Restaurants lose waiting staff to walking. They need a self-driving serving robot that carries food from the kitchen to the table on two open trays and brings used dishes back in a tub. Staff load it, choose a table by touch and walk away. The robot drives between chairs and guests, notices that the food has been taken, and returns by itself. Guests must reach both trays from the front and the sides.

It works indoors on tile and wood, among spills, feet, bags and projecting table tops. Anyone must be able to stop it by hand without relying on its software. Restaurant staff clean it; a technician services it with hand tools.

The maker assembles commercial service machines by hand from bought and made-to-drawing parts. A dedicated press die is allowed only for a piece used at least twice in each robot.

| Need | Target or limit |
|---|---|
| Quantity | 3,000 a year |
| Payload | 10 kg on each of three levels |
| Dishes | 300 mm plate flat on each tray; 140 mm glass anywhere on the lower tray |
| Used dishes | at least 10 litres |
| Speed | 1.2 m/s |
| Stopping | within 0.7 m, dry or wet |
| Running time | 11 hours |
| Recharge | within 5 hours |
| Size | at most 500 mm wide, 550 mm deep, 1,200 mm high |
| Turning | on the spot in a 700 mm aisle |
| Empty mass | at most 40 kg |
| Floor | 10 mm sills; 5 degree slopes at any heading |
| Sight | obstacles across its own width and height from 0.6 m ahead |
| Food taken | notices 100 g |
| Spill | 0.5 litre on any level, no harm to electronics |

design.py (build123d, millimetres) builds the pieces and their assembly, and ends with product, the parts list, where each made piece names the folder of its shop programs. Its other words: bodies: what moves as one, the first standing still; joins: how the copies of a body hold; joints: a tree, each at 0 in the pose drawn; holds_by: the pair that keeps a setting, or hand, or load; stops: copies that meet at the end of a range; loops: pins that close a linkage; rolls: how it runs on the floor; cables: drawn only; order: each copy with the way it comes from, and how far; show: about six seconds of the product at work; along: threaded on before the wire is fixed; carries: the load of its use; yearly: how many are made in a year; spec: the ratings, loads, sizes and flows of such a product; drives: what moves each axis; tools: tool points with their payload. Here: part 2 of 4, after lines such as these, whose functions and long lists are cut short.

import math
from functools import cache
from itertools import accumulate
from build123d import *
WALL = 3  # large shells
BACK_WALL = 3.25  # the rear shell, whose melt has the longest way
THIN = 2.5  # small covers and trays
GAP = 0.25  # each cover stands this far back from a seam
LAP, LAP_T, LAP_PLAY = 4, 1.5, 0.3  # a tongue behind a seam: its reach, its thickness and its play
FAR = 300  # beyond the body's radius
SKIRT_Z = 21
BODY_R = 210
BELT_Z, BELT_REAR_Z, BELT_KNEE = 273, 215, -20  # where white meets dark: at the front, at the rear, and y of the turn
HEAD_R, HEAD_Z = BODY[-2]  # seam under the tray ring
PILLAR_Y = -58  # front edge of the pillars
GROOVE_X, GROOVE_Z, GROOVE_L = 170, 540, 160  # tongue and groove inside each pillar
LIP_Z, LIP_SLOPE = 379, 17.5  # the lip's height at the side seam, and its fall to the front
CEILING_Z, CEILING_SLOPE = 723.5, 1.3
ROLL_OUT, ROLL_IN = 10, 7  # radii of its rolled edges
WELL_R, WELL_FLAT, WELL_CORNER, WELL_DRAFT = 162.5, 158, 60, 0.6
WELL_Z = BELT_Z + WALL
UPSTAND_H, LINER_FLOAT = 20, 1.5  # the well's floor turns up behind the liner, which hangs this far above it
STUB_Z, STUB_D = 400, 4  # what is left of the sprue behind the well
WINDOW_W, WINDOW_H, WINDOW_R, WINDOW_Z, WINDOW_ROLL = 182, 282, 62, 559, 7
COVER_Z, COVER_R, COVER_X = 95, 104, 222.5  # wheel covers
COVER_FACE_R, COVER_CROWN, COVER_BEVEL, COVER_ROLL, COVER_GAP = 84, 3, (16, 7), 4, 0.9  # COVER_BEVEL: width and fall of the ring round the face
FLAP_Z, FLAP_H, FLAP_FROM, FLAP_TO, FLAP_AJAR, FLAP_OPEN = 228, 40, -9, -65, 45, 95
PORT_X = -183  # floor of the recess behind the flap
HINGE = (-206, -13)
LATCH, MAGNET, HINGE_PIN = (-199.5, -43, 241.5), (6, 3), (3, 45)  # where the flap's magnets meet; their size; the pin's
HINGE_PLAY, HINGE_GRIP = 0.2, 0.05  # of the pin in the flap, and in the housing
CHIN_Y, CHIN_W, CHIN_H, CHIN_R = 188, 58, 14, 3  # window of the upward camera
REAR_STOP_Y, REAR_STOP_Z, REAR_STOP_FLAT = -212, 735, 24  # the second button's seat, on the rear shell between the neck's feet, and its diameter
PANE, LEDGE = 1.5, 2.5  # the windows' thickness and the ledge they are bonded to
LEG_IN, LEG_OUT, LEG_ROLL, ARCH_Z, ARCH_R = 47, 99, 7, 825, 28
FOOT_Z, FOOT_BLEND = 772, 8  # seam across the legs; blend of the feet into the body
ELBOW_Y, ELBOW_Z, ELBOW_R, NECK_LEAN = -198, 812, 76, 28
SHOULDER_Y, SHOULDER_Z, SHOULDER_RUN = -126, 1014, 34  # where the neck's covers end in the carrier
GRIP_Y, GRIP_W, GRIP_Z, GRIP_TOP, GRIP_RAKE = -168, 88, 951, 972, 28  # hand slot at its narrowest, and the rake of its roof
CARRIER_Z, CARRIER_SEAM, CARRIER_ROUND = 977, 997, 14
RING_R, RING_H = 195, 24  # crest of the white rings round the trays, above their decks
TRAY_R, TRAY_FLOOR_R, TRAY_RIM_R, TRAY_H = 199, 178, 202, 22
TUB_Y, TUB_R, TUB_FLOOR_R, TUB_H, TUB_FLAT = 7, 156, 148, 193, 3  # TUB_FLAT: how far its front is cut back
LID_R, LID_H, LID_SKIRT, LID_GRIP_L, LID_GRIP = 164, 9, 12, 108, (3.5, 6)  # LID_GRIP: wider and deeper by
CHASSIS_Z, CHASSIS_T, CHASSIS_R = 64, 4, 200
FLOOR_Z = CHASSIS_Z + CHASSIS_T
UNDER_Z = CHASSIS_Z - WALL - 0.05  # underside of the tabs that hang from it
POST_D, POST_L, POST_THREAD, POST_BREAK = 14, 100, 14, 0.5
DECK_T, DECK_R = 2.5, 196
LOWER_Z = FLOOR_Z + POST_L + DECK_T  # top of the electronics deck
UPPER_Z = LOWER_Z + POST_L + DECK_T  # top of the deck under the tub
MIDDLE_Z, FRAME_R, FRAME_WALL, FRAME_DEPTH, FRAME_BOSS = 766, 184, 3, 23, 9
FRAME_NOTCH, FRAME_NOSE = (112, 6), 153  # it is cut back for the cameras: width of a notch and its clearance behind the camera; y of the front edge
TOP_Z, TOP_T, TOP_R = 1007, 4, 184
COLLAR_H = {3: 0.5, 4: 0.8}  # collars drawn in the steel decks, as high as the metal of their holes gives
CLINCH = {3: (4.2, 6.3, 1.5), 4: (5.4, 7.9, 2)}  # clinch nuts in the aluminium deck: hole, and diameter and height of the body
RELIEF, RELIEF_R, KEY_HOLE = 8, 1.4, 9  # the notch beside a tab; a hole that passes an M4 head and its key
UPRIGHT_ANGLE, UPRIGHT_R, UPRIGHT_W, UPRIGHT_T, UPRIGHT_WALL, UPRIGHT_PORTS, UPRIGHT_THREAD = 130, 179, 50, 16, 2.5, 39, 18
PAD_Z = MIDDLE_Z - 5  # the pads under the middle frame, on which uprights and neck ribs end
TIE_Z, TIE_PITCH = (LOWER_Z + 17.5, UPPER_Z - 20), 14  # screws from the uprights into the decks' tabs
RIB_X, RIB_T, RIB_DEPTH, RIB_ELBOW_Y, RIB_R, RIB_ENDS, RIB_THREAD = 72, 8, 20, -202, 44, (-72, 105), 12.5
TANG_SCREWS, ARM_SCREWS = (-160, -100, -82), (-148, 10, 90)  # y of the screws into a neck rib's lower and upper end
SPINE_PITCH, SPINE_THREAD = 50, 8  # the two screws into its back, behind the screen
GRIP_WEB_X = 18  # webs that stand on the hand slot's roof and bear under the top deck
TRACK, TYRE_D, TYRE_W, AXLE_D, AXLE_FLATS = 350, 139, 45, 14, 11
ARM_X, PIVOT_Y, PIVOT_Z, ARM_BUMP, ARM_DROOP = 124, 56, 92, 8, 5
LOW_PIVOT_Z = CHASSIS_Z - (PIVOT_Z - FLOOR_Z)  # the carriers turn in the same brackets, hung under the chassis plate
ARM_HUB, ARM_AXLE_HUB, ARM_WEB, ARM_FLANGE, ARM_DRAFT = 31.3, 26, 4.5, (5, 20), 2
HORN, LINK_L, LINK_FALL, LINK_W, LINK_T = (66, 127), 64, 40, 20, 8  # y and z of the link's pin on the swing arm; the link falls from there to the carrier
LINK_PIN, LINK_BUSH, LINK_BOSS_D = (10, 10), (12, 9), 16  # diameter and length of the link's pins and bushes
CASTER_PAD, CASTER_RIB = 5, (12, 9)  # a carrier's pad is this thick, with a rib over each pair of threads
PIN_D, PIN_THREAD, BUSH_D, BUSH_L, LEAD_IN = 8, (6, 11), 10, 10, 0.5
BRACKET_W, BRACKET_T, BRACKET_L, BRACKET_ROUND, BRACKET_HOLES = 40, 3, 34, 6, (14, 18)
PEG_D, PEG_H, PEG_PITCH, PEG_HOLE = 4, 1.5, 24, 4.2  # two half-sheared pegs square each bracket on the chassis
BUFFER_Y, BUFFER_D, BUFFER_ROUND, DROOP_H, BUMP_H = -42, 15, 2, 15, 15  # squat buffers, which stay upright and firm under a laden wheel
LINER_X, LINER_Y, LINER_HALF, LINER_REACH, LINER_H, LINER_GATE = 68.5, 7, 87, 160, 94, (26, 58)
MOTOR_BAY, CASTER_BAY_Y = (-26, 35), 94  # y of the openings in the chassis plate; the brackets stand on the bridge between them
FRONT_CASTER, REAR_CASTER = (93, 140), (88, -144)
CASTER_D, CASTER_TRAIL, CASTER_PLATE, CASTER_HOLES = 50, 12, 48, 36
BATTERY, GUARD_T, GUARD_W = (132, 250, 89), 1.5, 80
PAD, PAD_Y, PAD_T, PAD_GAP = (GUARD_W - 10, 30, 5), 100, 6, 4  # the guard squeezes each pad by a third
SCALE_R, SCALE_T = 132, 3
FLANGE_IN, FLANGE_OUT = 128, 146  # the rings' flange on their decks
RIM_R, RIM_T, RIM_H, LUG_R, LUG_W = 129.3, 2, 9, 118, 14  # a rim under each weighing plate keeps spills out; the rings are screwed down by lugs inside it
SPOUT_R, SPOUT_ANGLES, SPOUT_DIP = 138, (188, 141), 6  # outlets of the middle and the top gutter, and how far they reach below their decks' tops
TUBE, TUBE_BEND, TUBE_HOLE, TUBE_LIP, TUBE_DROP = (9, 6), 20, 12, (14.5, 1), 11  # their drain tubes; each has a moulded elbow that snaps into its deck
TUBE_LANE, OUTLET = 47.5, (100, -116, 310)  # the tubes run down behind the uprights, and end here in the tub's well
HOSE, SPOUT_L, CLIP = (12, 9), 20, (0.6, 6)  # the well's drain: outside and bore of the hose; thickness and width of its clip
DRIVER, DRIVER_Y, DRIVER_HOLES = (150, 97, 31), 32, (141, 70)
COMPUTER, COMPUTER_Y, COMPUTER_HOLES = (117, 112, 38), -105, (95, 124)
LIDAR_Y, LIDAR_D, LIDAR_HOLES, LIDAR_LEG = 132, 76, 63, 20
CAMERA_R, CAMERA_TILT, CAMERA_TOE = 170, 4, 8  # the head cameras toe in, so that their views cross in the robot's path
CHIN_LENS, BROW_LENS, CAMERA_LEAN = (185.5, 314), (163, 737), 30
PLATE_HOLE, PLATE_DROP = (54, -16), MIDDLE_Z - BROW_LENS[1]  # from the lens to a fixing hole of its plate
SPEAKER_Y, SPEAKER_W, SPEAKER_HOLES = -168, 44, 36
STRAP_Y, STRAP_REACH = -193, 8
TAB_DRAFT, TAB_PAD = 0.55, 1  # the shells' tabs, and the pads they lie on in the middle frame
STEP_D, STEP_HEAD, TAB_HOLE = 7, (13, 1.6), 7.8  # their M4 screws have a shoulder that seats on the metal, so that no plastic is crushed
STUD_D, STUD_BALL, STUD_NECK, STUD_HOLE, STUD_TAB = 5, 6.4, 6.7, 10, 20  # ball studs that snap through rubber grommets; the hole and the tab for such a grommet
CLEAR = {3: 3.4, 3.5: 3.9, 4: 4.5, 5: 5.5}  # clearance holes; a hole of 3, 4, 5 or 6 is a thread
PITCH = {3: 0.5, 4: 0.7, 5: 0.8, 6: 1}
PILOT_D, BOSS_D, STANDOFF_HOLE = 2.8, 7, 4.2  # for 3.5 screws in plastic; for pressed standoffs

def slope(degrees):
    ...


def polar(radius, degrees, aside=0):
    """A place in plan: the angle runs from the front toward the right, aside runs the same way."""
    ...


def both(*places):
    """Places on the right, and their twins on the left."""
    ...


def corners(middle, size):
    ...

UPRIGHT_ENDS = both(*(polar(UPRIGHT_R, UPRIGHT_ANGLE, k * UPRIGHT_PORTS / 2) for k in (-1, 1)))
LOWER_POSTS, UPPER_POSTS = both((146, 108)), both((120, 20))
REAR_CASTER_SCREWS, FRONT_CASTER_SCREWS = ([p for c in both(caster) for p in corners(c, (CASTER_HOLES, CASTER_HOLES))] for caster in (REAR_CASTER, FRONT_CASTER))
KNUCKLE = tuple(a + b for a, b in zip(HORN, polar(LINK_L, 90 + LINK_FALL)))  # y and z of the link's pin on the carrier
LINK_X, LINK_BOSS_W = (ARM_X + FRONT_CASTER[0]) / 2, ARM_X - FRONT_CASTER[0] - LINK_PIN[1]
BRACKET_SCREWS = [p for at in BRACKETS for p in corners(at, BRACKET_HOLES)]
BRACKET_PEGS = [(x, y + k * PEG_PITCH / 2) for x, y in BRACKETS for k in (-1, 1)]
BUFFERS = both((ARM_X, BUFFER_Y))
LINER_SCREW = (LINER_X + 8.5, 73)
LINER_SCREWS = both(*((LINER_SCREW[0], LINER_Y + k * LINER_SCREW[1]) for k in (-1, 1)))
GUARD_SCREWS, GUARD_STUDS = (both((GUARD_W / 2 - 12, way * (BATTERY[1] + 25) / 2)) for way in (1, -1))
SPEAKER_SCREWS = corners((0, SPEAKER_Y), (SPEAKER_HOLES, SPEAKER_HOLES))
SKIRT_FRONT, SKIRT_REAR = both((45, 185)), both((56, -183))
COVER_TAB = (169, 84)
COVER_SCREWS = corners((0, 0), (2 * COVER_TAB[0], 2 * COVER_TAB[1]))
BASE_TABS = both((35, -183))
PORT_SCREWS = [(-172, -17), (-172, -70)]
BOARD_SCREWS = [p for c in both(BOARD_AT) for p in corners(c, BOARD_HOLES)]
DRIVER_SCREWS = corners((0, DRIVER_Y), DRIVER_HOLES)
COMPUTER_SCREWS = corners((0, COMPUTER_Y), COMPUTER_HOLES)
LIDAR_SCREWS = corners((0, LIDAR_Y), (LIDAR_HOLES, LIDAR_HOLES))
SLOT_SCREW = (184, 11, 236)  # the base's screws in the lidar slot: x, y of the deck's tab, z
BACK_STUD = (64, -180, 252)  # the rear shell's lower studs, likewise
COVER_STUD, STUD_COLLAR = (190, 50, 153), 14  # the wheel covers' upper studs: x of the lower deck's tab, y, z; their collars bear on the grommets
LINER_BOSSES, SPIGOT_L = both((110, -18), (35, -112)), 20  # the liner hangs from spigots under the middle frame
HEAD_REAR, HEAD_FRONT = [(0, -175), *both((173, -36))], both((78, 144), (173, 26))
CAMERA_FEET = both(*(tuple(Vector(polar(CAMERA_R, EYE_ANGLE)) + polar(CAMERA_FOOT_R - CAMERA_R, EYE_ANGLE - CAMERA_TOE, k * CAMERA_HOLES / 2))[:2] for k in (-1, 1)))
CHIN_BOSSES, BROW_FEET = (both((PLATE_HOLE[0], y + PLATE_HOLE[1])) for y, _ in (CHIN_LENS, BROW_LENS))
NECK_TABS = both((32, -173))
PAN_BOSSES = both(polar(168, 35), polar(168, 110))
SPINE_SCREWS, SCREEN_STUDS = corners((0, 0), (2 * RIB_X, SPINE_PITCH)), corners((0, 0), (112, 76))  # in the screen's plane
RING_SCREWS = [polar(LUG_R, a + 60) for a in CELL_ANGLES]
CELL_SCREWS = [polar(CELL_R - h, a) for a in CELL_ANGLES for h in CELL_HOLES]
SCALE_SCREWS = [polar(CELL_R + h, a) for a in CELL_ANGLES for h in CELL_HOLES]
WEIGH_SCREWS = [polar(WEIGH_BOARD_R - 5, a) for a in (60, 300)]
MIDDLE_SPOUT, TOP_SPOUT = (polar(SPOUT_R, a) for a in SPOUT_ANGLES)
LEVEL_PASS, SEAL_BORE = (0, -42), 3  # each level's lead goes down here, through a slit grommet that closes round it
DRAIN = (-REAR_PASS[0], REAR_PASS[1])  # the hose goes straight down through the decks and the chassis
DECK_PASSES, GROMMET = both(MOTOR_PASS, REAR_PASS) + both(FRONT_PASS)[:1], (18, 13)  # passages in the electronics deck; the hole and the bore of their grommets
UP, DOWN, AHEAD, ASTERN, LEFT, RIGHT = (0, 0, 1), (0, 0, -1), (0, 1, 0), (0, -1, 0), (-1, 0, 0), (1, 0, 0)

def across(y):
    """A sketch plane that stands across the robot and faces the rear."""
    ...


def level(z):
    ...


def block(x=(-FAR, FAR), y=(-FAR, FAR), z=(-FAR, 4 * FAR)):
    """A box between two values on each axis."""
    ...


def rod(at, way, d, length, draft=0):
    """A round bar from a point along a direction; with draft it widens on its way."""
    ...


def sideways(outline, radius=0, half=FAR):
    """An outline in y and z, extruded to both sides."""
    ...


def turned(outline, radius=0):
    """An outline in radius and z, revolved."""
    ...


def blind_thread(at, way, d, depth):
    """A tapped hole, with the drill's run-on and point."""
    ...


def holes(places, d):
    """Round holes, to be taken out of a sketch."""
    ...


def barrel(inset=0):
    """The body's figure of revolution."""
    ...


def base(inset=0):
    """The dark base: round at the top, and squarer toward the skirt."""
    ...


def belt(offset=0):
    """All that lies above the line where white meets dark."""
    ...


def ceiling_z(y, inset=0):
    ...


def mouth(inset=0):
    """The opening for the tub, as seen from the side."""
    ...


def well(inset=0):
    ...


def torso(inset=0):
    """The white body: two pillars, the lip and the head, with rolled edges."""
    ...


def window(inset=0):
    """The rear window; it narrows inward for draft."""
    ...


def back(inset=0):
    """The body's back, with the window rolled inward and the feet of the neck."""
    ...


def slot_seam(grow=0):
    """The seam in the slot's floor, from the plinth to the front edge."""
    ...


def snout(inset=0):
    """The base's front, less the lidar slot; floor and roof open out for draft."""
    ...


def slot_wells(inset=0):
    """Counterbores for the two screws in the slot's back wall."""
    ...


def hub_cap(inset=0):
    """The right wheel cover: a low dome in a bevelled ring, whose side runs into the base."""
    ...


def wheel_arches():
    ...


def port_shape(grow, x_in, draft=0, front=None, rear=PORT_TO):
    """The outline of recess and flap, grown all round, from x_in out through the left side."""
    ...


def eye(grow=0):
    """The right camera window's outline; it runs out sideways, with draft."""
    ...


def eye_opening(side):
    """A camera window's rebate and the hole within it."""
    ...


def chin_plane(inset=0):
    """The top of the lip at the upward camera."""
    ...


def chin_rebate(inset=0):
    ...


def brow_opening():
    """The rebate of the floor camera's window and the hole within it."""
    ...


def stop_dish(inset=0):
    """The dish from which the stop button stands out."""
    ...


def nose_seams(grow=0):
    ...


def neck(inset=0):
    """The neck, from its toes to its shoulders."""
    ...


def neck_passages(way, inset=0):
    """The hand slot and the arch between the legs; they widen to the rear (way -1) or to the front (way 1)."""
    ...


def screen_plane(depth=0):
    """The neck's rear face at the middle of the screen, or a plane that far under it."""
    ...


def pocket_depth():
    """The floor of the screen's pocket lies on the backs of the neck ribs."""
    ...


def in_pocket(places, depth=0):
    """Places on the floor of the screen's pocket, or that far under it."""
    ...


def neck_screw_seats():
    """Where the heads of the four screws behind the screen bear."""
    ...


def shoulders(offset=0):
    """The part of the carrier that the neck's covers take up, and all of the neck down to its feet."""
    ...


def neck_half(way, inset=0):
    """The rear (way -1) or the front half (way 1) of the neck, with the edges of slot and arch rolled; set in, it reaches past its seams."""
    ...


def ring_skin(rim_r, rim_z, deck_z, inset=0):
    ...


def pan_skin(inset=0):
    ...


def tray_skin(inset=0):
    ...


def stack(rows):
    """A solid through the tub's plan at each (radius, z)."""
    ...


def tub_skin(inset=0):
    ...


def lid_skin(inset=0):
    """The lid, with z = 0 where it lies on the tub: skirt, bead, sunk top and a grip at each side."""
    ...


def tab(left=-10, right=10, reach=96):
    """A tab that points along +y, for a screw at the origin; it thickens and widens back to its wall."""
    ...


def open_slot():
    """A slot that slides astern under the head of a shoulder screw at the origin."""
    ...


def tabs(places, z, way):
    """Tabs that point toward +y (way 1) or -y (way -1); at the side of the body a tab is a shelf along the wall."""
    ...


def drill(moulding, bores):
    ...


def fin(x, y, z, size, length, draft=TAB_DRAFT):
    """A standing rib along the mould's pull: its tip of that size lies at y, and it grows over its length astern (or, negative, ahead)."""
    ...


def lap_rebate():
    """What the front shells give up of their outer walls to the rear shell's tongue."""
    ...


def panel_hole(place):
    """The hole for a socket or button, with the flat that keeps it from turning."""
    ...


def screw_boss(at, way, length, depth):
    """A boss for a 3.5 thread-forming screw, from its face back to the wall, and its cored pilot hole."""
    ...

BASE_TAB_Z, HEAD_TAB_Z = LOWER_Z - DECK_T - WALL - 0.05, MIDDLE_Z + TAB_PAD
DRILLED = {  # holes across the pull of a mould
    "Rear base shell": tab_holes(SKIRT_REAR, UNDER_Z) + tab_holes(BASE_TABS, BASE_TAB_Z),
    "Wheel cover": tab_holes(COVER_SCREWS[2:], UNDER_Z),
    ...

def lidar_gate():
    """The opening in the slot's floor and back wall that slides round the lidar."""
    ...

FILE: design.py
@cache
def make_base_front():
    """With the two screws in the lidar slot out it slides off ahead, and bares the battery, its plug and the fuses."""
    x, y, z = SLOT_SCREW
    with BuildPart() as room:
        add(snout(WALL))
        add(tabs(SKIRT_FRONT, UNDER_Z, -1) + slot_wells(WALL), mode=Mode.SUBTRACT)
    with BuildPart() as shell:
        add(snout())
        add(block(y=(GAP, FAR), z=(SKIRT_Z, BELT_Z - 2 * GAP)), mode=Mode.INTERSECT)
        add(room.part, mode=Mode.SUBTRACT)
        add([*wheel_arches(), *slot_wells(), lidar_gate(), slot_seam()], mode=Mode.SUBTRACT)
        add([rod((side * x, y - 1, z), (0, 1, 0), CLEAR[4], 5) for side in (-1, 1)], mode=Mode.SUBTRACT)
        add([open_slot().moved(Pos(*p, UNDER_Z)) for p in SKIRT_FRONT], mode=Mode.SUBTRACT)
    return shell.part


@cache
def wheel_cover_moulding():
    """Two ribbed feet are screwed under the chassis plate, either side of the tyre, and two studs above it snap into the lower deck."""
    (x, y), (stud_x, stud_y, stud_z) = COVER_TAB, COVER_STUDS[-1].position
    reach = COVER_X - COVER_CROWN - THIN - stud_x
    bosses, pilots = zip(*(screw_boss((stud_x, side * stud_y, stud_z), RIGHT, reach + WALL, reach) for side in (-1, 1)))
    with BuildPart() as shell:
        add(hub_cap())
        add(block(z=(SKIRT_Z, FAR)), mode=Mode.INTERSECT)
        add([hub_cap(THIN), base(WALL)], mode=Mode.SUBTRACT)
    with BuildPart() as feet:
        for side in (-1, 1):
            add(tab(-8, 8).moved(Pos(x, side * y, UNDER_Z) * Rot(0, 0, 90)))
            for out, depth, t in ((x + STEP_HEAD[0] / 2 + 1, 2, 1.2), (COVER_X, 14, 2.1)):
                with BuildSketch(Plane.YZ.offset(out)):
                    with Locations((side * (y - 4), UNDER_Z + 1)):
                        Rectangle(t, depth, align=(Align.CENTER, Align.MAX))
            loft(ruled=True)
        add([*bosses, fin(0, 14 - COVER_X, SKIRT_Z + 5, (2 * COVER_R, 1.2), 20).rotate(Axis.Z, 90)])  # a rib stiffens the lower edge against shoes
        add(hub_cap(THIN / 2), mode=Mode.INTERSECT)
    with BuildPart() as cover:
        add([shell.part, feet.part])
        add(list(pilots), mode=Mode.SUBTRACT)
    return cover.part


@cache
def make_wheel_cover():
    return drill(wheel_cover_moulding(), DRILLED["Wheel cover"])


def hinge_hole(d):
    return rod((*HINGE, FLAP_Z - FLAP_H), UP, d, 2 * FLAP_H)


@cache
def port_housing_moulding():
    """The recess behind the flap, with the holes of the charging socket and the power button."""
    behind_the_sill = block(y=(0, 30)).moved(Pos(PORT_X, FLAP_FROM + THIN) * Rot(0, 0, -0.6)) & barrel(THIN)
    with BuildPart() as housing:
        add(port_shape(THIN + 1.5 * GAP, PORT_X + THIN, 0.55, front=0))
        add(barrel(), mode=Mode.INTERSECT)
        add(behind_the_sill, mode=Mode.SUBTRACT)
        add(port_shape(0, PORT_X, -0.55), mode=Mode.SUBTRACT)
        add(rod(LATCH, RIGHT, 9, PORT_X - LATCH[0] + 1, 1))
        (foot_x, front), (_, rear), web_x, sill = *PORT_SCREWS, PORT_X + THIN, FLAP_Z - FLAP_H / 2
        add(block((PORT_X, web_x), (rear - 8.5, front + 8.5), (LOWER_Z + 0.05, sill - 1)))
        add(tab(-6.5, front - rear + 6.5, foot_x - PORT_X - 1).moved(Pos(foot_x, front, LOWER_Z) * Rot(0, 0, -90)))
        for y in (rear + 9, (rear + front) / 2, front - 9):  # gussets take the pull of the plug down to the foot
            for x, top, t in ((web_x, sill - 2, 1.8), (foot_x + 7, LOWER_Z + WALL + 1, 1.4)):
                with BuildSketch(Plane.YZ.offset(x)):
                    with Locations((y, LOWER_Z + 1)):
                        Rectangle(t, top - LOWER_Z - 1, align=(Align.CENTER, Align.MIN))
            loft(ruled=True)
        add([panel_hole(place) for place in PORTS], mode=Mode.SUBTRACT)
        add(rod(LATCH, RIGHT, MAGNET[0] + 0.1, MAGNET[1]), mode=Mode.SUBTRACT)
        add(rod((LATCH[0] + MAGNET[1] + 1.5, *LATCH[1:]), RIGHT, 5, 16, 1), mode=Mode.SUBTRACT)
    return housing.part


@cache
def make_port_housing():
    with BuildPart() as housing:
        add(drill(port_housing_moulding(), DRILLED["Port housing"]))
        add(hinge_hole(HINGE_PIN[0] - HINGE_GRIP), mode=Mode.SUBTRACT)
    return housing.part


@cache
def make_port_flap():
    """Drawn shut; it turns on a pin through two knuckles at its front edge."""
    play, knuckle = 0.4, 3.4
    with BuildPart() as flap:
        add(port_shape(-play, PORT_X, front=HINGE[1], rear=FLAP_TO))
        add(barrel(), mode=Mode.INTERSECT)
        add(barrel(THIN), mode=Mode.SUBTRACT)
        add([rod((*HINGE, FLAP_Z + side * (FLAP_H / 2 - play)), (0, 0, -side), 2 * knuckle, 10) for side in (-1, 1)])
        add(rod(LATCH, LEFT, 9, 7, 1) & barrel(1))
        add(rod(LATCH, LEFT, MAGNET[0] + 0.1, MAGNET[1]), mode=Mode.SUBTRACT)
        add(hinge_hole(HINGE_PIN[0] + HINGE_PLAY), mode=Mode.SUBTRACT)
    return flap.part


def toe_notches():
    return [block((x - (LEG_OUT - LEG_IN) / 2 - GAP, x + (LEG_OUT - LEG_IN) / 2 + GAP), (-FAR, -100), (FOOT_Z - GAP, HEAD_Z + 30)) for x in (-RIB_X - 1, RIB_X + 1)]


@cache
def rear_shell_moulding():
    bosses, pilots = zip(*(screw_boss(place.position, ASTERN, 25, 14) for place in BACK_STUDS))
    with BuildPart() as tongues:
        add([fin(side * GROOVE_X, PILLAR_Y - WALL - 1.5, GROOVE_Z, (LAP_T, GROOVE_L), 30) for side in (-1, 1)])
        add(barrel(WALL / 2), mode=Mode.INTERSECT)
    with BuildPart() as room:
        add(back(BACK_WALL))
        add([*tabs(HEAD_REAR, HEAD_TAB_Z, 1), *bosses], mode=Mode.SUBTRACT)
    with BuildPart() as shell:
        add(back())
        add(block(y=(-FAR, LAP), z=(0, HEAD_Z - GAP)), mode=Mode.INTERSECT)
        add(belt(), mode=Mode.INTERSECT)
        add(room.part, mode=Mode.SUBTRACT)
        add(mouth(ROLL_OUT + GAP), mode=Mode.SUBTRACT)
        add(well(WALL + GAP) & block(z=(0, CEILING_Z)), mode=Mode.SUBTRACT)
        add(block(y=(-GAP, FAR)) - barrel(LAP_T + LAP_PLAY), mode=Mode.SUBTRACT)  # the inner half of the wall runs on under the front shells
        add([*toe_notches(), *pilots], mode=Mode.SUBTRACT)
        add(tongues.part)
        add(rod((0, REAR_STOP_Y + WALL, REAR_STOP_Z), ASTERN, REAR_STOP_FLAT, 2, 1))  # a flat inside for the stop button's nut, and one outside for its collar
        add([rod((0, REAR_STOP_Y, REAR_STOP_Z), ASTERN, REAR_STOP_FLAT, 5, 1), panel_hole(REAR_STOP_POSE)], mode=Mode.SUBTRACT)
    return shell.part


@cache
def make_rear_shell():
    return drill(rear_shell_moulding(), DRILLED["Rear shell"])


def liner_zone():
    """What the liner takes of the body: the rolled edges and all within the pillars."""
    with BuildPart() as part:
        add(mouth(ROLL_OUT - GAP))
        add(rod((0, 0, WELL_Z + LINER_FLOAT), UP, 2 * UPRIGHT_R, CEILING_Z + 12 - WELL_Z - LINER_FLOAT))
    return part.part


@cache
def make_liner():
    """It hangs on four screws; its foot stands within the tub deck, and the rear shell enters its collar and its grooves."""
    top, bore = MIDDLE_Z - SPIGOT_L, BACK_WALL + 2 * LAP_PLAY
    bosses, pilots = zip(*(screw_boss((x, y, top), DOWN, top - ceiling_z(y, WALL / 2), top - ceiling_z(y, WALL)) for x, y in LINER_BOSSES))
    with BuildPart() as collar:  # round the wall of the rear window
        with BuildSketch(across(-WELL_R - 20)):
            with Locations((0, WINDOW_Z)):
                RectangleRounded(WINDOW_W + 2 * (bore + LAP_T), WINDOW_H + 2 * (bore + LAP_T), WINDOW_R + bore + LAP_T)
        extrude(amount=-60, taper=-TAB_DRAFT)
        add(well(WALL + LAP), mode=Mode.INTERSECT)
        add([well(WALL / 2), window(bore)], mode=Mode.SUBTRACT)
    lap = [(-5, -1), (-GAP, -1), (-GAP, LAP_PLAY), (LAP, LAP_PLAY), (LAP, LAP_PLAY + LAP_T), (-2, LAP_PLAY + LAP_T)]  # over the edge of the camera cover
    tongue = sideways([(y, ceiling_z(y, WALL) + rise) for y, rise in lap], half=WELL_R - 5)
    with BuildPart() as liner:
        add(torso())
        add(block(y=(-FAR, -GAP)), mode=Mode.INTERSECT)
        add(liner_zone(), mode=Mode.INTERSECT)
        add(torso(WALL), mode=Mode.SUBTRACT)
        add(window(), mode=Mode.SUBTRACT)
        add([fin(side * GROOVE_X + k * (LAP_T + LAP_PLAY), PILLAR_Y - ROLL_OUT, GROOVE_Z, (1, GROOVE_L), 1.5 - ROLL_OUT, 2) for side in (-1, 1) for k in (-1, 1)])
        stub = -collar.part.bounding_box().min.Y
        add([collar.part, tongue, *bosses, rod((0, -stub, STUB_Z), AHEAD, STUB_D, stub - WELL_R - WALL, 1)])
        outlets = [rod((side * OUTLET[0], *OUTLET[1:]), ASTERN, TUBE[0] + 0.4, 25, 1) for side in (-1, 1)]  # for the drain tubes
        add([*pilots, *outlets], mode=Mode.SUBTRACT)
    return liner.part


def splash_rim(deck_z):
    """It stands under the edge of a weighing plate, which sheds spills outside it."""
    inner, outer, top = RIM_R - RIM_T / 2, RIM_R + RIM_T / 2, deck_z + RIM_H
    return turned([(inner, deck_z + 1), (outer, deck_z + 1), (outer - 0.2, top), (inner + 0.2, top)])


def spout(at, tip_z, floor_z):
    """The outlet under a gutter's floor, and its bore."""
    return rod((*at, tip_z), UP, HOSE[1], floor_z - tip_z - 1, TAB_DRAFT), rod((*at, floor_z), DOWN, HOSE[1] - 2.6, floor_z - tip_z, TAB_DRAFT)


def scale_opening(deck_z):
    """The opening for the load cells, which leaves three lugs with their screw holes."""
    with BuildPart() as part:
        with BuildSketch(level(deck_z)):
            Circle(FLANGE_IN)
            add([bar((x, y), (2 * x, 2 * y), LUG_W) for x, y in RING_SCREWS], mode=Mode.SUBTRACT)
            add(holes(RING_SCREWS, CLEAR[4]))
        extrude(amount=WALL)
    return part.part


@cache
def make_tub_deck():
    """The lip round the tub, and the floor of the well: a closed gutter that drains through a spout."""
    plate_z, behind = CHIN_LENS[1] - PLATE_DROP, WALL + LAP_PLAY
    bosses, pilots = zip(*(screw_boss((x, y, plate_z), UP, 44, 36) for x, y in CHIN_BOSSES))
    guides = [rod((x, y, plate_z + 20), DOWN, 3.7, 21, 0.5) for x, y in CHIN_BOSSES]
    outlet, bore = spout(DRAIN, BELT_Z - SPOUT_L, WELL_Z)
    with BuildPart() as pan:  # the floor turns up behind the liner, and runs on up both seams
        add(well(behind + LAP_T))
        rim, top = WELL_Z + UPSTAND_H, LIP_Z - 2 * ROLL_IN
        add(sideways([(-FAR, BELT_Z), (2, BELT_Z), (3, top), (-LAP, top), (-LAP - 1, rim), (-FAR, rim)]), mode=Mode.INTERSECT)
        add([well(behind) & block(y=(-FAR, GAP), z=(WELL_Z, LIP_Z)), well(WALL / 2) & block(z=(WELL_Z, LIP_Z))], mode=Mode.SUBTRACT)
        add(outlet)
    with BuildPart() as room:
        add(torso(WALL))
        add(list(bosses), mode=Mode.SUBTRACT)
    with BuildPart() as deck:
        add(torso())
        add(block(y=(GAP, FAR), z=(BELT_Z, WINDOW_Z)), mode=Mode.INTERSECT)
        add(room.part, mode=Mode.SUBTRACT)
        add(pan.part)
        add([chin_rebate(), lap_rebate(), scale_opening(BELT_Z), *pilots], mode=Mode.SUBTRACT)
        add([*guides, bore], mode=Mode.SUBTRACT)
        with BuildSketch(chin_plane(6)):
            RectangleRounded(CHIN_W - 2 * LEDGE, CHIN_H - 2 * LEDGE, CHIN_R - LEDGE)
        extrude(amount=8, dir=(0, 0, 1), mode=Mode.SUBTRACT)
        add(splash_rim(BELT_Z))
    return deck.part


@cache
def camera_cover_moulding():
    with BuildPart() as room:
        add(torso(WALL))
        add([*tabs(HEAD_FRONT, HEAD_TAB_Z, -1), stop_dish(WALL)], mode=Mode.SUBTRACT)
    with BuildPart() as cover:
        add(torso())
        add(block(y=(GAP, FAR), z=(WINDOW_Z, HEAD_Z - GAP)), mode=Mode.INTERSECT)
        add(room.part, mode=Mode.SUBTRACT)
        add([eye_opening(side) for side in (-1, 1)], mode=Mode.SUBTRACT)
        add([brow_opening(), stop_dish(), nose_seams(), lap_rebate()], mode=Mode.SUBTRACT)
        add(panel_hole(STOP_POSE), mode=Mode.SUBTRACT)
    return cover.part


@cache
def make_camera_cover():
    return drill(camera_cover_moulding(), DRILLED["Camera cover"])


@cache
def make_right_window():
    with BuildPart() as pane:
        add(eye())
        add(barrel(), mode=Mode.INTERSECT)
        add(barrel(PANE), mode=Mode.SUBTRACT)
    return pane.part


@cache
def make_left_window():
    with BuildPart() as pane:
        add(make_right_window())
        mirror(about=Plane.YZ, mode=Mode.REPLACE)
    return pane.part


def ring(rim_r, rim_z, deck_z, drain):
    """It falls inward to a gutter, whose spout enters a drain tube and holds that tube's lip down on the deck."""
    outlet, bore = spout(drain, deck_z - SPOUT_DIP, deck_z + THIN)
    with BuildPart() as part:
        add(ring_skin(rim_r, rim_z, deck_z))
        add(ring_skin(rim_r, rim_z, deck_z, THIN), mode=Mode.SUBTRACT)
        with BuildSketch(level(rim_z + GAP)):
            Circle(FAR)
            Circle(RING_R - 10, mode=Mode.SUBTRACT)
        extrude(amount=-60, mode=Mode.SUBTRACT)
        add(block(z=(0, min(rim_z, deck_z) - 1)), mode=Mode.SUBTRACT)
        add([scale_opening(deck_z), rod((*drain, deck_z + TUBE_LIP[1]), DOWN, TUBE_LIP[0] + 0.3, TUBE_LIP[1] + 1, 3)], mode=Mode.SUBTRACT)
        add([splash_rim(deck_z), outlet])
        add(bore, mode=Mode.SUBTRACT)
    return part.part


@cache
def make_tray_ring():
    return ring(HEAD_R, HEAD_Z, MIDDLE_Z, MIDDLE_SPOUT)


@cache
def make_carrier_cover():
    with BuildPart() as cover:
        add(ring(BODY_R, CARRIER_SEAM, TOP_Z, TOP_SPOUT))
        add(shoulders(GAP) - rod((0, 0, TOP_Z - 1), (0, 0, 1), 2 * TOP_R, 20), mode=Mode.SUBTRACT)
    return cover.part


@cache
def make_carrier_pan():
    top = TOP_Z - TOP_T
    bosses, pilots = zip(*(screw_boss((x, y, top), (0, 0, -1), top - CARRIER_Z - 1, top - CARRIER_Z - THIN) for x, y in PAN_BOSSES))
    with BuildPart() as pan:
        add(pan_skin())
        add(pan_skin(THIN), mode=Mode.SUBTRACT)
        add(block(y=(SHOULDER_Y + GAP, FAR), z=(0, CARRIER_SEAM - GAP)), mode=Mode.INTERSECT)
        add(list(bosses))
        with BuildSketch(level(CARRIER_Z + THIN)):  # low ribs keep the floor flat
            with GridLocations(1, 75, 1, 3):
                Rectangle(300, 1.5)
            with GridLocations(220, 1, 2, 1):
                Rectangle(1.5, 230)
        extrude(amount=3)
        add(list(pilots), mode=Mode.SUBTRACT)
    return pan.part


def grip_webs(tip_y, length, bearing):
    """They lead a lift at the hand slot into the top deck, which they meet that far from their tips."""
    top, low = TOP_Z - TOP_T - bearing * slope(TAB_DRAFT), GRIP_TOP - 5
    return [fin(side * GRIP_WEB_X, tip_y, (top + low) / 2, (1.3, top - low), length) for side in (-1, 1)]


@cache
def neck_rear_moulding():
    with BuildPart() as room:
        add(neck_half(-1, THIN))
        add(tabs(NECK_TABS, TOP_Z, 1) + grip_webs(GRIP_Y - 1, 50, TOP_R + GRIP_Y), mode=Mode.SUBTRACT)
    with BuildPart() as cover:
        add(neck_half(-1))
        add(room.part, mode=Mode.SUBTRACT)
        add([rod(p - (0, 1, 0), (0, 1, 0), CLEAR[3.5], 5) for p in neck_screw_seats()], mode=Mode.SUBTRACT)
        with BuildSketch(screen_plane(pocket_depth() + THIN + 1)):  # passes the back of the panel with its plug in
            with Locations((0, 12)):
                RectangleRounded(60, 68, 5)
        extrude(amount=6, dir=ASTERN, mode=Mode.SUBTRACT)
    return cover.part


@cache
def make_neck_rear():
    """It forms the handle, and is screwed to both neck ribs and to the top deck."""
    return drill(neck_rear_moulding(), DRILLED["Rear neck cover"])


def toe_line():
    """The body's outside at the toes of the neck."""
    return rod((0, 0, FOOT_Z - 10), (0, 0, 1), 2 * (HEAD_R + 0.6), 40)


@cache
def make_neck_front():
    bosses, pilots = zip(*(screw_boss(p + (0, THIN, 0), (0, 1, 0), 25, 14.5) for p in neck_screw_seats()))
    with BuildPart() as posts:
        run = SHOULDER_Y - GAP - GRIP_Y - 2
        add([*bosses, *grip_webs(GRIP_Y + 2, -run, run)])
        add(neck(1), mode=Mode.INTERSECT)
        add(neck_passages(1, 1), mode=Mode.SUBTRACT)
    with BuildPart() as cover:
        add(neck_half(1))
        add(shoulders(-GAP), mode=Mode.INTERSECT)
        add([neck_half(1, THIN), toe_line(), block(y=(GRIP_Y - 1, FAR), z=(CARRIER_Z + THIN + 0.5, 1100))], mode=Mode.SUBTRACT)
        add(posts.part)
        add(list(pilots), mode=Mode.SUBTRACT)
    return cover.part


def foot_ring(y=0):
    """The low ring under trays and tub that drops round a weighing plate."""
    r = SCALE_R + 0.5
    return turned([(r, 1), (r, -2), (r + 0.5, -SCALE_T), (r + 1.7, -SCALE_T), (r + 1.9, 1)]).moved(Pos(0, y, 0))


@cache
def make_tray():
    with BuildPart() as tray:
        add(tray_skin())
        add(turned([(0, TRAY_H - THIN), (TRAY_RIM_R - 0.3, TRAY_H - THIN), (TRAY_RIM_R, TRAY_H), (0, TRAY_H)], [0, 0.5, 0, 0]))
        add([tray_skin(THIN), block(z=(TRAY_H, FAR))], mode=Mode.SUBTRACT)
        add(foot_ring())
    return tray.part


@cache
def make_tub():
    with BuildPart() as tub:
        add(tub_skin())
        add(stack([(LID_R - THIN - 1, TUB_H - THIN), (LID_R - THIN - 1.1, TUB_H)]))
        add([tub_skin(THIN), block(z=(TUB_H, FAR))], mode=Mode.SUBTRACT)
        add(foot_ring(-TUB_Y))
    return tub.part


@cache
def make_lid():
    with BuildPart() as lid:
        add(lid_skin())
        add(lid_skin(THIN), mode=Mode.SUBTRACT)
        half, low = LID_GRIP_L / 2, -LID_SKIRT - LID_GRIP[1]
        hem = [(-FAR, -LID_SKIRT), (-half, -LID_SKIRT), (-half + 8, low), (half - 8, low), (half, -LID_SKIRT), (FAR, -LID_SKIRT)]
        add(sideways([*hem, (FAR, -60), (-FAR, -60)]), mode=Mode.SUBTRACT)
    return lid.part


def liner_plan(inset=0):
    with BuildSketch() as plan:
        with Locations((LINER_X + inset, 0)):
            RectangleRounded(2 * LINER_REACH, 2 * (LINER_HALF + 2 - inset), 10 - inset, align=(Align.MIN, Align.CENTER))
    return plan.sketch


def wheel_well_skin(inset=0):
    with BuildPart() as part:
        with BuildSketch(level(inset)):
            add(liner_plan(inset))
        extrude(amount=POST_L + 30, taper=-1.1)
    return part.part


def arm_gates():
    """The opening for the link; it is in both end walls, so that one wheel liner serves left and right."""
    with BuildPart() as part:
        with BuildSketch(Plane.XZ) as gate:
            with Locations((LINK_X, -1)):
                Trapezoid(*LINER_GATE, 85, align=(Align.CENTER, Align.MIN))
            fillet(gate.vertices().group_by(Axis.Y)[-1], 5)
        extrude(amount=FAR, both=True)
    return part.part


@cache
def make_wheel_liner():
    """Keeps the dirt of the wheel from the battery, and the battery from sliding sideways."""
    with BuildPart() as liner:
        add(wheel_well_skin())
        add(block(x=(0, LINER_REACH), z=(0, LINER_H)), mode=Mode.INTERSECT)
        add([wheel_well_skin(2), arm_gates()], mode=Mode.SUBTRACT)
        with BuildSketch():
            with Locations((LINER_SCREW[0] + 6, 0)):
                Rectangle(LINER_REACH, 2 * LINER_HALF - 3, align=(Align.MIN, Align.CENTER))
            with Locations((LINER_X + 4, 0)):
                Rectangle(LINER_REACH, 90, align=(Align.MIN, Align.CENTER))
            add(holes([(LINER_SCREW[0], k * LINER_SCREW[1]) for k in (-1, 1)], CLEAR[4]))
        extrude(amount=2, mode=Mode.SUBTRACT)
    return liner.part


def facing(at, degrees, z=0):
    """The place whose +y points along that angle."""
    return Pos(*at, z) * Rot(0, 0, -degrees)


def collars(threads, t, way=DOWN):
    """Drawn out of a sheet that lies on z = 0 to t; they stand on the side away from what is screwed to it."""
    return [rod((*p, t if way == UP else 0), way, d + t, COLLAR_H[d]) for places, d in threads for p in places]


def taps(threads, t):
    """The tapped holes through sheet and collars."""
    return [rod((*p, -t), UP, d, 3 * t) for places, d in threads for p in places]


def flange(t, width, rise, bores=(), tapped=False):
    """A flange of sheet that lies on z = 0 to t: its outer face stands at y = 0, its tip at z = rise; bores are (x, z, d)."""
    root, other = (0, t) if rise > 0 else (t, 0)
    outline = [(-2 * t - 4, root), (0, root), (0, rise), (-t, rise), (-t, other), (-2 * t - 4, other)]
    with BuildPart() as part:
        add(sideways(outline, [0, 2 * t, 0, 0, t, 0], width / 2))
        if tapped:
            add([rod((x, -t, z), ASTERN, d + t, COLLAR_H[d]) for x, z, d in bores])
        add([rod((x, 0, z), ASTERN, d, 2 * t) for x, z, d in bores], mode=Mode.SUBTRACT)
    return part.part


def flange_room(place, t, width):
    """What a sheet's outline gives up to a flange and its reliefs."""
    with BuildSketch() as room:
        with Locations(place * Pos(0, -2 * t - 3)):
            RectangleRounded(width, 90, RELIEF_R, align=(Align.CENTER, Align.MIN))
    return room.sketch


def tie_places():
    """Where the decks' tabs meet the uprights."""
    return [facing(polar(UPRIGHT_R - UPRIGHT_T / 2, side * UPRIGHT_ANGLE), side * UPRIGHT_ANGLE) for side in (-1, 1)]


def cover_places():
    """Where the lower deck's tabs face the wheel covers."""
    return [facing((side * COVER_STUD[0], k * COVER_STUD[1]), side * 90) for side in (-1, 1) for k in (-1, 1)]


def level_holes():
    """The threads that each weighed level has in its deck, as (places, diameter)."""
    return [(CELL_SCREWS + RING_SCREWS, 4), (WEIGH_SCREWS, 3)]


def punched(patterns):
    return [face for places, d in patterns for face in holes(places, d)]

@cache
def make_chassis_plate():
    with BuildPart() as plate:
        with BuildSketch():
            Circle(CHASSIS_R)
            with BuildSketch(mode=Mode.SUBTRACT) as bays:  # for the tyres, the axle nuts and the arms' swing, and for the front casters
                with Locations((ARM_X + BRACKET_W / 2 + 1, 0)):
                    Rectangle(80, TYRE_D + 13, align=(Align.MIN, Align.CENTER))
                with Locations((LINER_X + 4, MOTOR_BAY[0])):
                    Rectangle(80, MOTOR_BAY[1] - MOTOR_BAY[0], align=(Align.MIN, Align.MIN))
                with Locations((FRONT_CASTER[0], CASTER_BAY_Y)):
                    Rectangle(CASTER_PLATE + 5, 120, align=(Align.CENTER, Align.MIN))
                fillet(bays.vertices(), 5)
                mirror(about=Plane.YZ)
            vents = [(0, SPEAKER_Y)] + [(x, SPEAKER_Y + y) for x, y in (polar(10, a) for a in range(30, 360, 60))]
            tapped = REAR_CASTER_SCREWS + BRACKET_SCREWS + LINER_SCREWS + GUARD_SCREWS + GUARD_STUDS + SKIRT_FRONT + SKIRT_REAR + COVER_SCREWS + BUFFERS + [(0, STRAP_Y)]
            add(punched([(tapped, 4), (SPEAKER_SCREWS, 3), (UPRIGHT_ENDS + LOWER_POSTS, CLEAR[5]), (BRACKET_PEGS, PEG_HOLE), ([*BASE_TABS, DRAIN], STEP_HEAD[0] + 1), (vents, 5.6)]), mode=Mode.SUBTRACT)
        extrude(amount=CHASSIS_T)
    return plate.part


@cache
def make_lower_deck():
    """Carries driver, computer, boards and lidar; two tabs stand up to the uprights, and four hang down to the wheel covers."""
    z, stud_z = (height - (LOWER_Z - DECK_T) for height in (TIE_Z[0], COVER_STUD[2]))
    from_above, from_below = [(PORT_SCREWS + DRIVER_SCREWS + COMPUTER_SCREWS, 4)], [(BASE_TABS + BUFFERS, 4)]
    with BuildPart() as deck:
        with BuildSketch():
            Circle(DECK_R)
            add([flange_room(place, DECK_T, UPRIGHT_W + 6) for place in tie_places()], mode=Mode.SUBTRACT)
            add([flange_room(place, DECK_T, STUD_TAB + 2 * RELIEF) for place in cover_places()], mode=Mode.SUBTRACT)
            with Locations((0, DRIVER_Y), (0, COMPUTER_Y)):  # air for both
                RectangleRounded(76, 70, 10, mode=Mode.SUBTRACT)
            with Locations((0, LIDAR_Y)):
                Circle(26, mode=Mode.SUBTRACT)
            add(punched([(BOARD_SCREWS + LIDAR_SCREWS, STANDOFF_HOLE), (LOWER_POSTS + UPPER_POSTS, CLEAR[5]), (DECK_PASSES, GROMMET[0])]), mode=Mode.SUBTRACT)
        extrude(amount=DECK_T)
        add(collars(from_above, DECK_T) + collars(from_below, DECK_T, UP))
        add(taps(from_above + from_below, DECK_T), mode=Mode.SUBTRACT)
        add([flange(DECK_T, 36, z + 10, [(k * TIE_PITCH / 2, z, 4) for k in (-1, 1)], tapped=True).moved(place) for place in tie_places()])
        add([flange(DECK_T, STUD_TAB, stud_z - 9, [(0, stud_z, STUD_HOLE)]).moved(place) for place in cover_places()])
    return deck.part


@cache
def make_upper_deck():
    """Carries the tub's level, and ties the uprights to the posts."""
    under, threads = UPPER_Z - DECK_T, level_holes()
    flanges = [(place, 36, UPRIGHT_W + 44, [(k * TIE_PITCH / 2, TIE_Z[1] - under, 4) for k in (-1, 1)]) for place in tie_places()]
    for (x, y, z), angle, width, d in ((SLOT_SCREW, 0, 18, 4), (BACK_STUD, 180, STUD_TAB, STUD_HOLE)):
        flanges += [(facing((side * x, y), angle), width, width + 2 * RELIEF, [(0, z - under, d)]) for side in (-1, 1)]
    with BuildPart() as deck:
        with BuildSketch():
            Circle(DECK_R)
            with Locations((0, SLOT_SCREW[1] - 2 * DECK_T)):
                Rectangle(2 * FAR, FAR, align=(Align.CENTER, Align.MIN), mode=Mode.SUBTRACT)
            Circle(FLANGE_OUT + 6)
            add([flange_room(place, DECK_T, room) for place, _, room, _ in flanges], mode=Mode.SUBTRACT)
            add(punched([(UPPER_POSTS, CLEAR[5]), ([LEVEL_PASS, DRAIN], GROMMET[0])]), mode=Mode.SUBTRACT)
        extrude(amount=DECK_T)
        add(collars(threads, DECK_T))
        add(taps(threads, DECK_T), mode=Mode.SUBTRACT)
        add([flange(DECK_T, width, bores[0][1] - 9, bores, tapped=bores[0][2] in PITCH).moved(place) for place, width, _, bores in flanges])
    return deck.part


def rib_screws(ys):
    return both(*((RIB_X, y) for y in ys))


def clinch_places(d):
    """Where the top deck has nuts of that thread."""
    return [p for places, thread in [*level_holes(), (NECK_TABS, 4)] if thread == d for p in places]


@cache
def make_top_deck():
    with BuildPart() as deck:
        with BuildSketch():
            Circle(TOP_R)
            add(punched([(rib_screws(ARM_SCREWS), CLEAR[4]), (PAN_BOSSES, CLEAR[3.5]), ([LEVEL_PASS], GROMMET[0]), ([TOP_SPOUT], TUBE_HOLE)]), mode=Mode.SUBTRACT)
            add(punched([(clinch_places(d), hole) for d, (hole, _, _) in CLINCH.items()]), mode=Mode.SUBTRACT)
        extrude(amount=TOP_T)
    return deck.part


@cache
def make_weighing_plate():
    with BuildPart() as plate:
        with BuildSketch():
            Circle(SCALE_R)
        extrude(amount=SCALE_T)
        with Locations([(x, y, SCALE_T) for x, y in SCALE_SCREWS]):
            CounterSinkHole(CLEAR[3] / 2, 3.4, counter_sink_angle=90)  # ISO 10642 M3
    return plate.part


@cache
def make_post():
    with BuildPart() as post:
        Cylinder(POST_D / 2, POST_L, align=(Align.CENTER, Align.CENTER, Align.MIN))
        chamfer(post.edges().filter_by(GeomType.CIRCLE), POST_BREAK)
        add([blind_thread((0, 0, z), (0, 0, way), 5, POST_THREAD) for z, way in ((0, 1), (POST_L, -1))], mode=Mode.SUBTRACT)
    return post.part


def upright_section():
    """A hollow extrusion with a screw port at each end."""
    with BuildSketch() as section:
        RectangleRounded(UPRIGHT_W, UPRIGHT_T, 2)
        RectangleRounded(UPRIGHT_PORTS - 10, UPRIGHT_T - 2 * UPRIGHT_WALL, 2, mode=Mode.SUBTRACT)
        add(holes([(k * UPRIGHT_PORTS / 2, 0) for k in (-1, 1)], 4.2), mode=Mode.SUBTRACT)
    return section.sketch


@cache
def make_upright():
    length = PAD_Z - FLOOR_Z
    with BuildPart() as upright:
        extrude(upright_section(), amount=length)
        add([rod((k * UPRIGHT_PORTS / 2, 0, z), (0, 0, way), 5, UPRIGHT_THREAD) for k in (-1, 1) for z, way in ((0, 1), (length, -1))], mode=Mode.SUBTRACT)
        for way, d in ((ASTERN, CLEAR[4]), (AHEAD, KEY_HOLE)):  # the screws clamp the inner wall alone
            add([rod((k * TIE_PITCH / 2, 0, z - FLOOR_Z), way, d, UPRIGHT_T) for k in (-1, 1) for z in TIE_Z], mode=Mode.SUBTRACT)
    return upright.part


def bar(a, b, width):
    """A round-ended bar from a to b, for a sketch."""
    with BuildSketch() as sketch:
        with Locations((Vector(a) + Vector(b)) / 2):
            SlotCenterToCenter(math.dist(a, b), width, rotation=math.degrees(math.atan2(b[1] - a[1], b[0] - a[0])))
    return sketch.sketch


def frame_taps():
    """The tapped holes of the middle frame, as (place, thread, height of its mouth)."""
    plain = [(p, d, 0) for places, d in level_holes() + [(CAMERA_FEET + BROW_FEET, 4)] for p in places]
    return plain + [(p, 4, TAB_PAD) for p in HEAD_REAR + HEAD_FRONT]


@cache
def middle_casting():
    """The middle frame as cast, with its top face on z = 0: a plate over ribs that lead the neck's moment to the uprights."""
    outer, inner, wall = RIB_X + RIB_T / 2 + 2.5, RIB_X - RIB_T / 2 - 2.5, UPRIGHT_R - UPRIGHT_T / 2 - 2.5
    cross, waist, nose = RIB_ENDS[0] + 6, 45, FRAME_NOSE - 21
    near, far = polar(wall, UPRIGHT_ANGLE, -55), polar(wall, UPRIGHT_ANGLE, 52)
    ribs = [((outer, -160), (outer, nose)), ((inner, -166), (inner, cross)), (near, far), (far, (outer, far[1])), (near, (152, waist)), ((152, waist), (outer, nose)),
            (polar(wall, UPRIGHT_ANGLE, -18), (outer + 22, cross)), (polar(wall, UPRIGHT_ANGLE, 18), (outer, -88))]
    ribs += [((-a[0], a[1]), (-b[0], b[1])) for a, b in ribs]
    ribs += [((-x, y), (x, y)) for x, y in ((near[0], cross), (152, waist), (outer, nose))] + [((x, waist), (x, nose)) for x in (-25, 25)]
    with BuildPart() as frame:
        with BuildSketch() as outline:
            Circle(FRAME_R)
            with Locations((0, FRAME_NOSE)):
                Rectangle(2 * FRAME_R, 40, align=(Align.CENTER, Align.MIN), mode=Mode.SUBTRACT)
            with Locations([place * Pos(0, CAMERA_R - FRAME_NOTCH[1]) for place in EYES]):
                RectangleRounded(FRAME_NOTCH[0], 40, 3, align=(Align.CENTER, Align.MIN), mode=Mode.SUBTRACT)
            with Locations([place * Pos(0, UPRIGHT_T / 2) for place in tie_places()]):
                RectangleRounded(UPRIGHT_W + 8, UPRIGHT_T + 8, 6)
            add(punched([([LEVEL_PASS], GROMMET[0]), ([MIDDLE_SPOUT], TUBE_HOLE)]), mode=Mode.SUBTRACT)
        extrude(amount=-FRAME_WALL)
        extrude([(level(-1) * bar(a, b, 3.8)).face() for a, b in ribs], amount=1 - FRAME_DEPTH, taper=2)
        with BuildSketch(level(-1)):
            with Locations([place * Pos(0, UPRIGHT_T / 2 - 1) for place in tie_places()]):
                RectangleRounded(UPRIGHT_W + 2, UPRIGHT_T + 4, 2)
            with Locations(both((RIB_X, (cross - 164) / 2))):
                Rectangle(RIB_T + 4, 164 + cross)
        extrude(amount=PAD_Z - MIDDLE_Z + 1)
        add([rod((*p, -FRAME_BOSS), (0, 0, 1), 8, FRAME_BOSS - 1, 3) for p, _, _ in frame_taps()])
        add([rod((*p, pad), (0, 0, -1), 12, pad + 1, 10) for p, _, pad in frame_taps() if pad])
        add([rod((*p, -SPIGOT_L), UP, BOSS_D, SPIGOT_L - 1, 2) for p in LINER_BOSSES])
        with BuildSketch(level(PAD_Z - MIDDLE_Z)):  # pilots that enter the hollows of the uprights
            with Locations([place * Pos(0, UPRIGHT_T / 2) for place in tie_places()]):
                RectangleRounded(UPRIGHT_PORTS - 10.3, UPRIGHT_T - 2 * UPRIGHT_WALL - 0.3, 2)
                Rectangle(UPRIGHT_PORTS - 17, UPRIGHT_T, mode=Mode.SUBTRACT)
        extrude(amount=-2, taper=15)
    return frame.part


@cache
def make_middle_frame():
    with BuildPart() as frame:
        add(middle_casting())
        add([rod((*p, pad), (0, 0, -1), d, FRAME_DEPTH + 2) for p, d, pad in frame_taps()], mode=Mode.SUBTRACT)
        add([rod((*p, 0), (0, 0, -1), d, 8) for places, d in ((UPRIGHT_ENDS, CLEAR[5]), (rib_screws(TANG_SCREWS), CLEAR[4])) for p in places], mode=Mode.SUBTRACT)
        add([rod((*p, 0), DOWN, CLEAR[3.5], SPIGOT_L) for p in LINER_BOSSES], mode=Mode.SUBTRACT)
    return frame.part


def rib_taps():
    """A neck rib's tapped holes as it lies flat, as (mouth, way, depth)."""
    ends, inward = [(y, PAD_Z) for y in TANG_SCREWS] + [(y, TOP_Z - TOP_T) for y in ARM_SCREWS], -screen_plane().z_dir
    spine = [((p.position.Y, p.position.Z, RIB_T / 2), (inward.Y, inward.Z, 0), SPINE_THREAD) for p in in_pocket(SPINE_SCREWS[:2], THIN)]
    return [((y, z, RIB_T / 2), ASTERN, RIB_THREAD) for y, z in ends] + spine


@cache
def make_neck_rib():
    """A steel hook from under the middle frame to under the top deck; it lies flat, with the robot's y along x and its z along y."""
    top, middle = TOP_Z - TOP_T, (RIB_ELBOW_Y, PAD_Z + RIB_R)

    def leaning(radius, z):
        return middle[0] - radius / math.cos(math.radians(NECK_LEAN)) + (z - middle[1]) * slope(NECK_LEAN), z

    inner = [(RIB_ENDS[0], PAD_Z), leaning(RIB_R, PAD_Z), leaning(RIB_R, top - RIB_DEPTH), (RIB_ENDS[1], top - RIB_DEPTH), (RIB_ENDS[1], top)]
    outer = [leaning(RIB_R + RIB_DEPTH, top), leaning(RIB_R + RIB_DEPTH, PAD_Z - RIB_DEPTH), (RIB_ENDS[0], PAD_Z - RIB_DEPTH)]
    with BuildPart() as rib:
        with BuildSketch():
            with BuildLine():
                FilletPolyline(inner + outer, radius=[2, RIB_R, 24, 8, 2, 4, RIB_R + RIB_DEPTH, 4], close=True)
            make_face()
        extrude(amount=RIB_T)
        add([blind_thread(mouth, way, 4, depth) for mouth, way, depth in rib_taps()], mode=Mode.SUBTRACT)
    return rib.part


def webbed(outline):
    """A cast lever in y and z: a web with a flange all round."""
    thick, wide = ARM_FLANGE
    with BuildPart() as lever:
        with BuildSketch(Plane.YZ):
            Polygon(*outline, align=None)
        extrude(amount=ARM_WEB / 2, both=True)
        for a, b in zip(outline, outline[1:] + outline[:1]):
            extrude(Plane.YZ * bar(a, b, thick), amount=wide / 2, both=True, taper=ARM_DRAFT)
    return lever.part


def hub(at, d, width):
    """A boss across a cast lever."""
    return [rod((0, *at), way, d, width / 2, -ARM_DRAFT) for way in (LEFT, RIGHT)]


def hub_cores(link_at):
    """The cored holes of a lever's pivot and of its link's pin."""
    return [rod((0, *at), way, d, ARM_HUB, ARM_DRAFT) for at, d in (((0, 0), BUSH_D - 1.6), (link_at, PIN_THREAD[0] - 2.2)) for way in (LEFT, RIGHT)]


ARM_PIN, CARRIER_PIN = (HORN[0] - PIVOT_Y, HORN[1] - PIVOT_Z), (KNUCKLE[0] - PIVOT_Y, KNUCKLE[1] - LOW_PIVOT_Z)  # from their pivots
CASTER_SEAT = (FRONT_CASTER[1] - PIVOT_Y, CHASSIS_Z - LOW_PIVOT_Z)


@cache
def arm_casting():
    """A swing arm as cast, with its pivot on the x axis; both sides are alike, so it serves left and right."""
    thick, reach = ARM_FLANGE[0], PIVOT_Y - BUFFER_Y + BUFFER_D / 2 - BUFFER_ROUND

    def pad(buffer_z, swing):
        """The height of the face of the tail that meets a buffer after that swing."""
        return (buffer_z - PIVOT_Z + reach * slope(swing)) * math.cos(math.radians(swing))

    axle, (heel, tail) = (-PIVOT_Y, TYRE_D / 2 - PIVOT_Z), (BUFFER_Y - PIVOT_Y + k for k in (13, -16))
    low, high = pad(FLOOR_Z + DROOP_H, ARM_DROOP) + thick / 2, pad(LOWER_Z - DECK_T - BUMP_H, -ARM_BUMP) - thick / 2
    spine = [(5, 0), ARM_PIN, (heel, high), (tail, high)]
    belly = [(tail, low), (heel, low), (axle[0] - 10, axle[1] + 6), (axle[0] + 8, axle[1] - 6), (0, -6)]
    with BuildPart() as arm:
        add(webbed(spine + belly))
        add(hub((0, 0), BUSH_D + 9, ARM_HUB) + hub(axle, AXLE_D + 12, ARM_AXLE_HUB) + hub(ARM_PIN, LINK_BOSS_D, LINK_BOSS_W))
        add(hub_cores(ARM_PIN), mode=Mode.SUBTRACT)
        with BuildSketch(Plane.YZ):  # cored for the flats of the motor's shaft
            with Locations(axle):
                Circle(AXLE_D / 2 + 0.1)
                Rectangle(2 * AXLE_D, AXLE_FLATS + 0.1, mode=Mode.INTERSECT)
        extrude(amount=ARM_AXLE_HUB, both=True, taper=-1, mode=Mode.SUBTRACT)
    return arm.part


def caster_seat():
    """All that lies under the flat on which a front caster is screwed."""
    (y, z), half = CASTER_SEAT, CASTER_PLATE / 2 + 1
    return block((-half, half), (y - half, y + half), (-FAR, z))


@cache
def carrier_casting():
    """A caster carrier as cast, with its pivot on the x axis: a goose neck that clears the swivelling wheel; it serves left and right."""
    (y, z), (pin_y, pin_z) = CASTER_SEAT, CARRIER_PIN
    heel = y - CASTER_PLATE / 2 - 3
    belly = [(0, -6), (heel - 6, 10), (heel, z + 3), (y + 3, z + 3)]
    spine = [(pin_y + 4, pin_z), (pin_y - 4, pin_z), (heel - 15, 18), (0, 6)]
    with BuildPart() as carrier:
        add(webbed(belly + spine))
        with BuildSketch(Plane.YZ) as pad:
            with Locations((y, z - 2)):
                Rectangle(CASTER_PLATE, CASTER_PAD + 2, align=(Align.CENTER, Align.MIN))
                with GridLocations(CASTER_HOLES, 1, 2, 1):
                    Rectangle(CASTER_RIB[0], CASTER_RIB[1] + 2, align=(Align.CENTER, Align.MIN))
            fillet(pad.vertices().sort_by(Axis.Y)[2:], 1.5)
        extrude(amount=CASTER_PLATE / 2, both=True, taper=ARM_DRAFT)
        add(hub((0, 0), BUSH_D + 9, ARM_HUB) + hub(CARRIER_PIN, LINK_BOSS_D, LINK_BOSS_W))
        add(hub((y - 4, z + 4), 9, ARM_FLANGE[1]))  # fills the sharp nook between spine and pad
        add([caster_seat(), *hub_cores(CARRIER_PIN)], mode=Mode.SUBTRACT)
    return carrier.part


def lead_ins(d, width, z=0):
    """The chamfers at both ends of a bore along x."""
    return [rod((way[0] * (width / 2 - LEAD_IN), 0, z), way, d, 1, 45) for way in (LEFT, RIGHT)]


def lever_bores(link_at):
    """The reamed seat of a lever's bushes, and the thread for its link's pin."""
    return [rod((-ARM_HUB, *at), RIGHT, d, 2 * ARM_HUB) for at, d in (((0, 0), BUSH_D), (link_at, PIN_THREAD[0]))]


@cache
def make_swing_arm():
    with BuildPart() as arm:
        add(arm_casting())
        add(lever_bores(ARM_PIN), mode=Mode.SUBTRACT)
        add(lead_ins(BUSH_D, ARM_HUB), mode=Mode.SUBTRACT)
    return arm.part


def caster_taps():
    return [(*p, CASTER_SEAT[1]) for p in corners((0, CASTER_SEAT[0]), (CASTER_HOLES, CASTER_HOLES))]


@cache
def make_caster_carrier():
    with BuildPart() as carrier:
        add(carrier_casting())
        add(lever_bores(CARRIER_PIN) + [rod(at, UP, 4, CASTER_RIB[1]) for at in caster_taps()], mode=Mode.SUBTRACT)
        add(lead_ins(BUSH_D, ARM_HUB), mode=Mode.SUBTRACT)
    return carrier.part


@cache
def make_link():
    """A push rod with a reamed eye at each end; both bushes are pressed in from its top."""
    eyes = [(0, 0), (LINK_L, 0)]
    with BuildPart() as link:
        extrude(bar(*eyes, LINK_W), amount=LINK_T)
        with Locations([(*at, LINK_T) for at in eyes]):
            CounterSinkHole(LINK_BUSH[0] / 2, LINK_BUSH[0] / 2 + LEAD_IN, counter_sink_angle=90)
    return link.part


@cache
def make_pivot_bracket():
    z = PIVOT_Z - FLOOR_Z
    with BuildPart() as bracket:
        with BuildSketch():
            Rectangle(BRACKET_W - 4 * BRACKET_T, BRACKET_L)
            add(holes(corners((0, 0), BRACKET_HOLES), CLEAR[4]), mode=Mode.SUBTRACT)
        extrude(amount=BRACKET_T)
        add([flange(BRACKET_T, BRACKET_L, z + 11, [(0, z, PIN_D)]).moved(facing((side * BRACKET_W / 2, 0), side * 90)) for side in (-1, 1)])
        fillet(bracket.edges().filter_by(Axis.X).group_by(Axis.Z)[-1], BRACKET_ROUND)
        add(lead_ins(PIN_D, BRACKET_W, z), mode=Mode.SUBTRACT)
        for y in (-PEG_PITCH / 2, PEG_PITCH / 2):
            add(rod((0, y, 0), DOWN, PEG_D, PEG_H))
            add(rod((0, y, BRACKET_T), DOWN, PEG_D, PEG_H), mode=Mode.SUBTRACT)
    return bracket.part


@cache
def make_battery_guard():
    """A strap over the battery; it squeezes the two pads. With its two front screws out, it slides out ahead together with the battery."""
    t, half, top, toe = GUARD_T, BATTERY[1] / 2 + GUARD_T, BATTERY[2] + PAD_GAP, GUARD_SCREWS[-1][1] + 8
    side = [(toe, 0), (toe, t), (half + t, t), (half + t, top + t)], [(half, top), (half, 0)]
    outline = [*side[0], *((-y, z) for y, z in side[0][::-1]), *((-y, z) for y, z in side[1][::-1]), *side[1]]
    with BuildPart() as guard:
        add(sideways(outline, [0, 0, t, 2 * t, 2 * t, t, 0, 0, 2 * t, t, t, 2 * t], GUARD_W / 2))
        add([rod((*p, 0), (0, 0, 1), CLEAR[4], t) for p in GUARD_SCREWS], mode=Mode.SUBTRACT)
        add([open_slot().moved(Pos(*p)) for p in GUARD_STUDS], mode=Mode.SUBTRACT)
    return guard.part
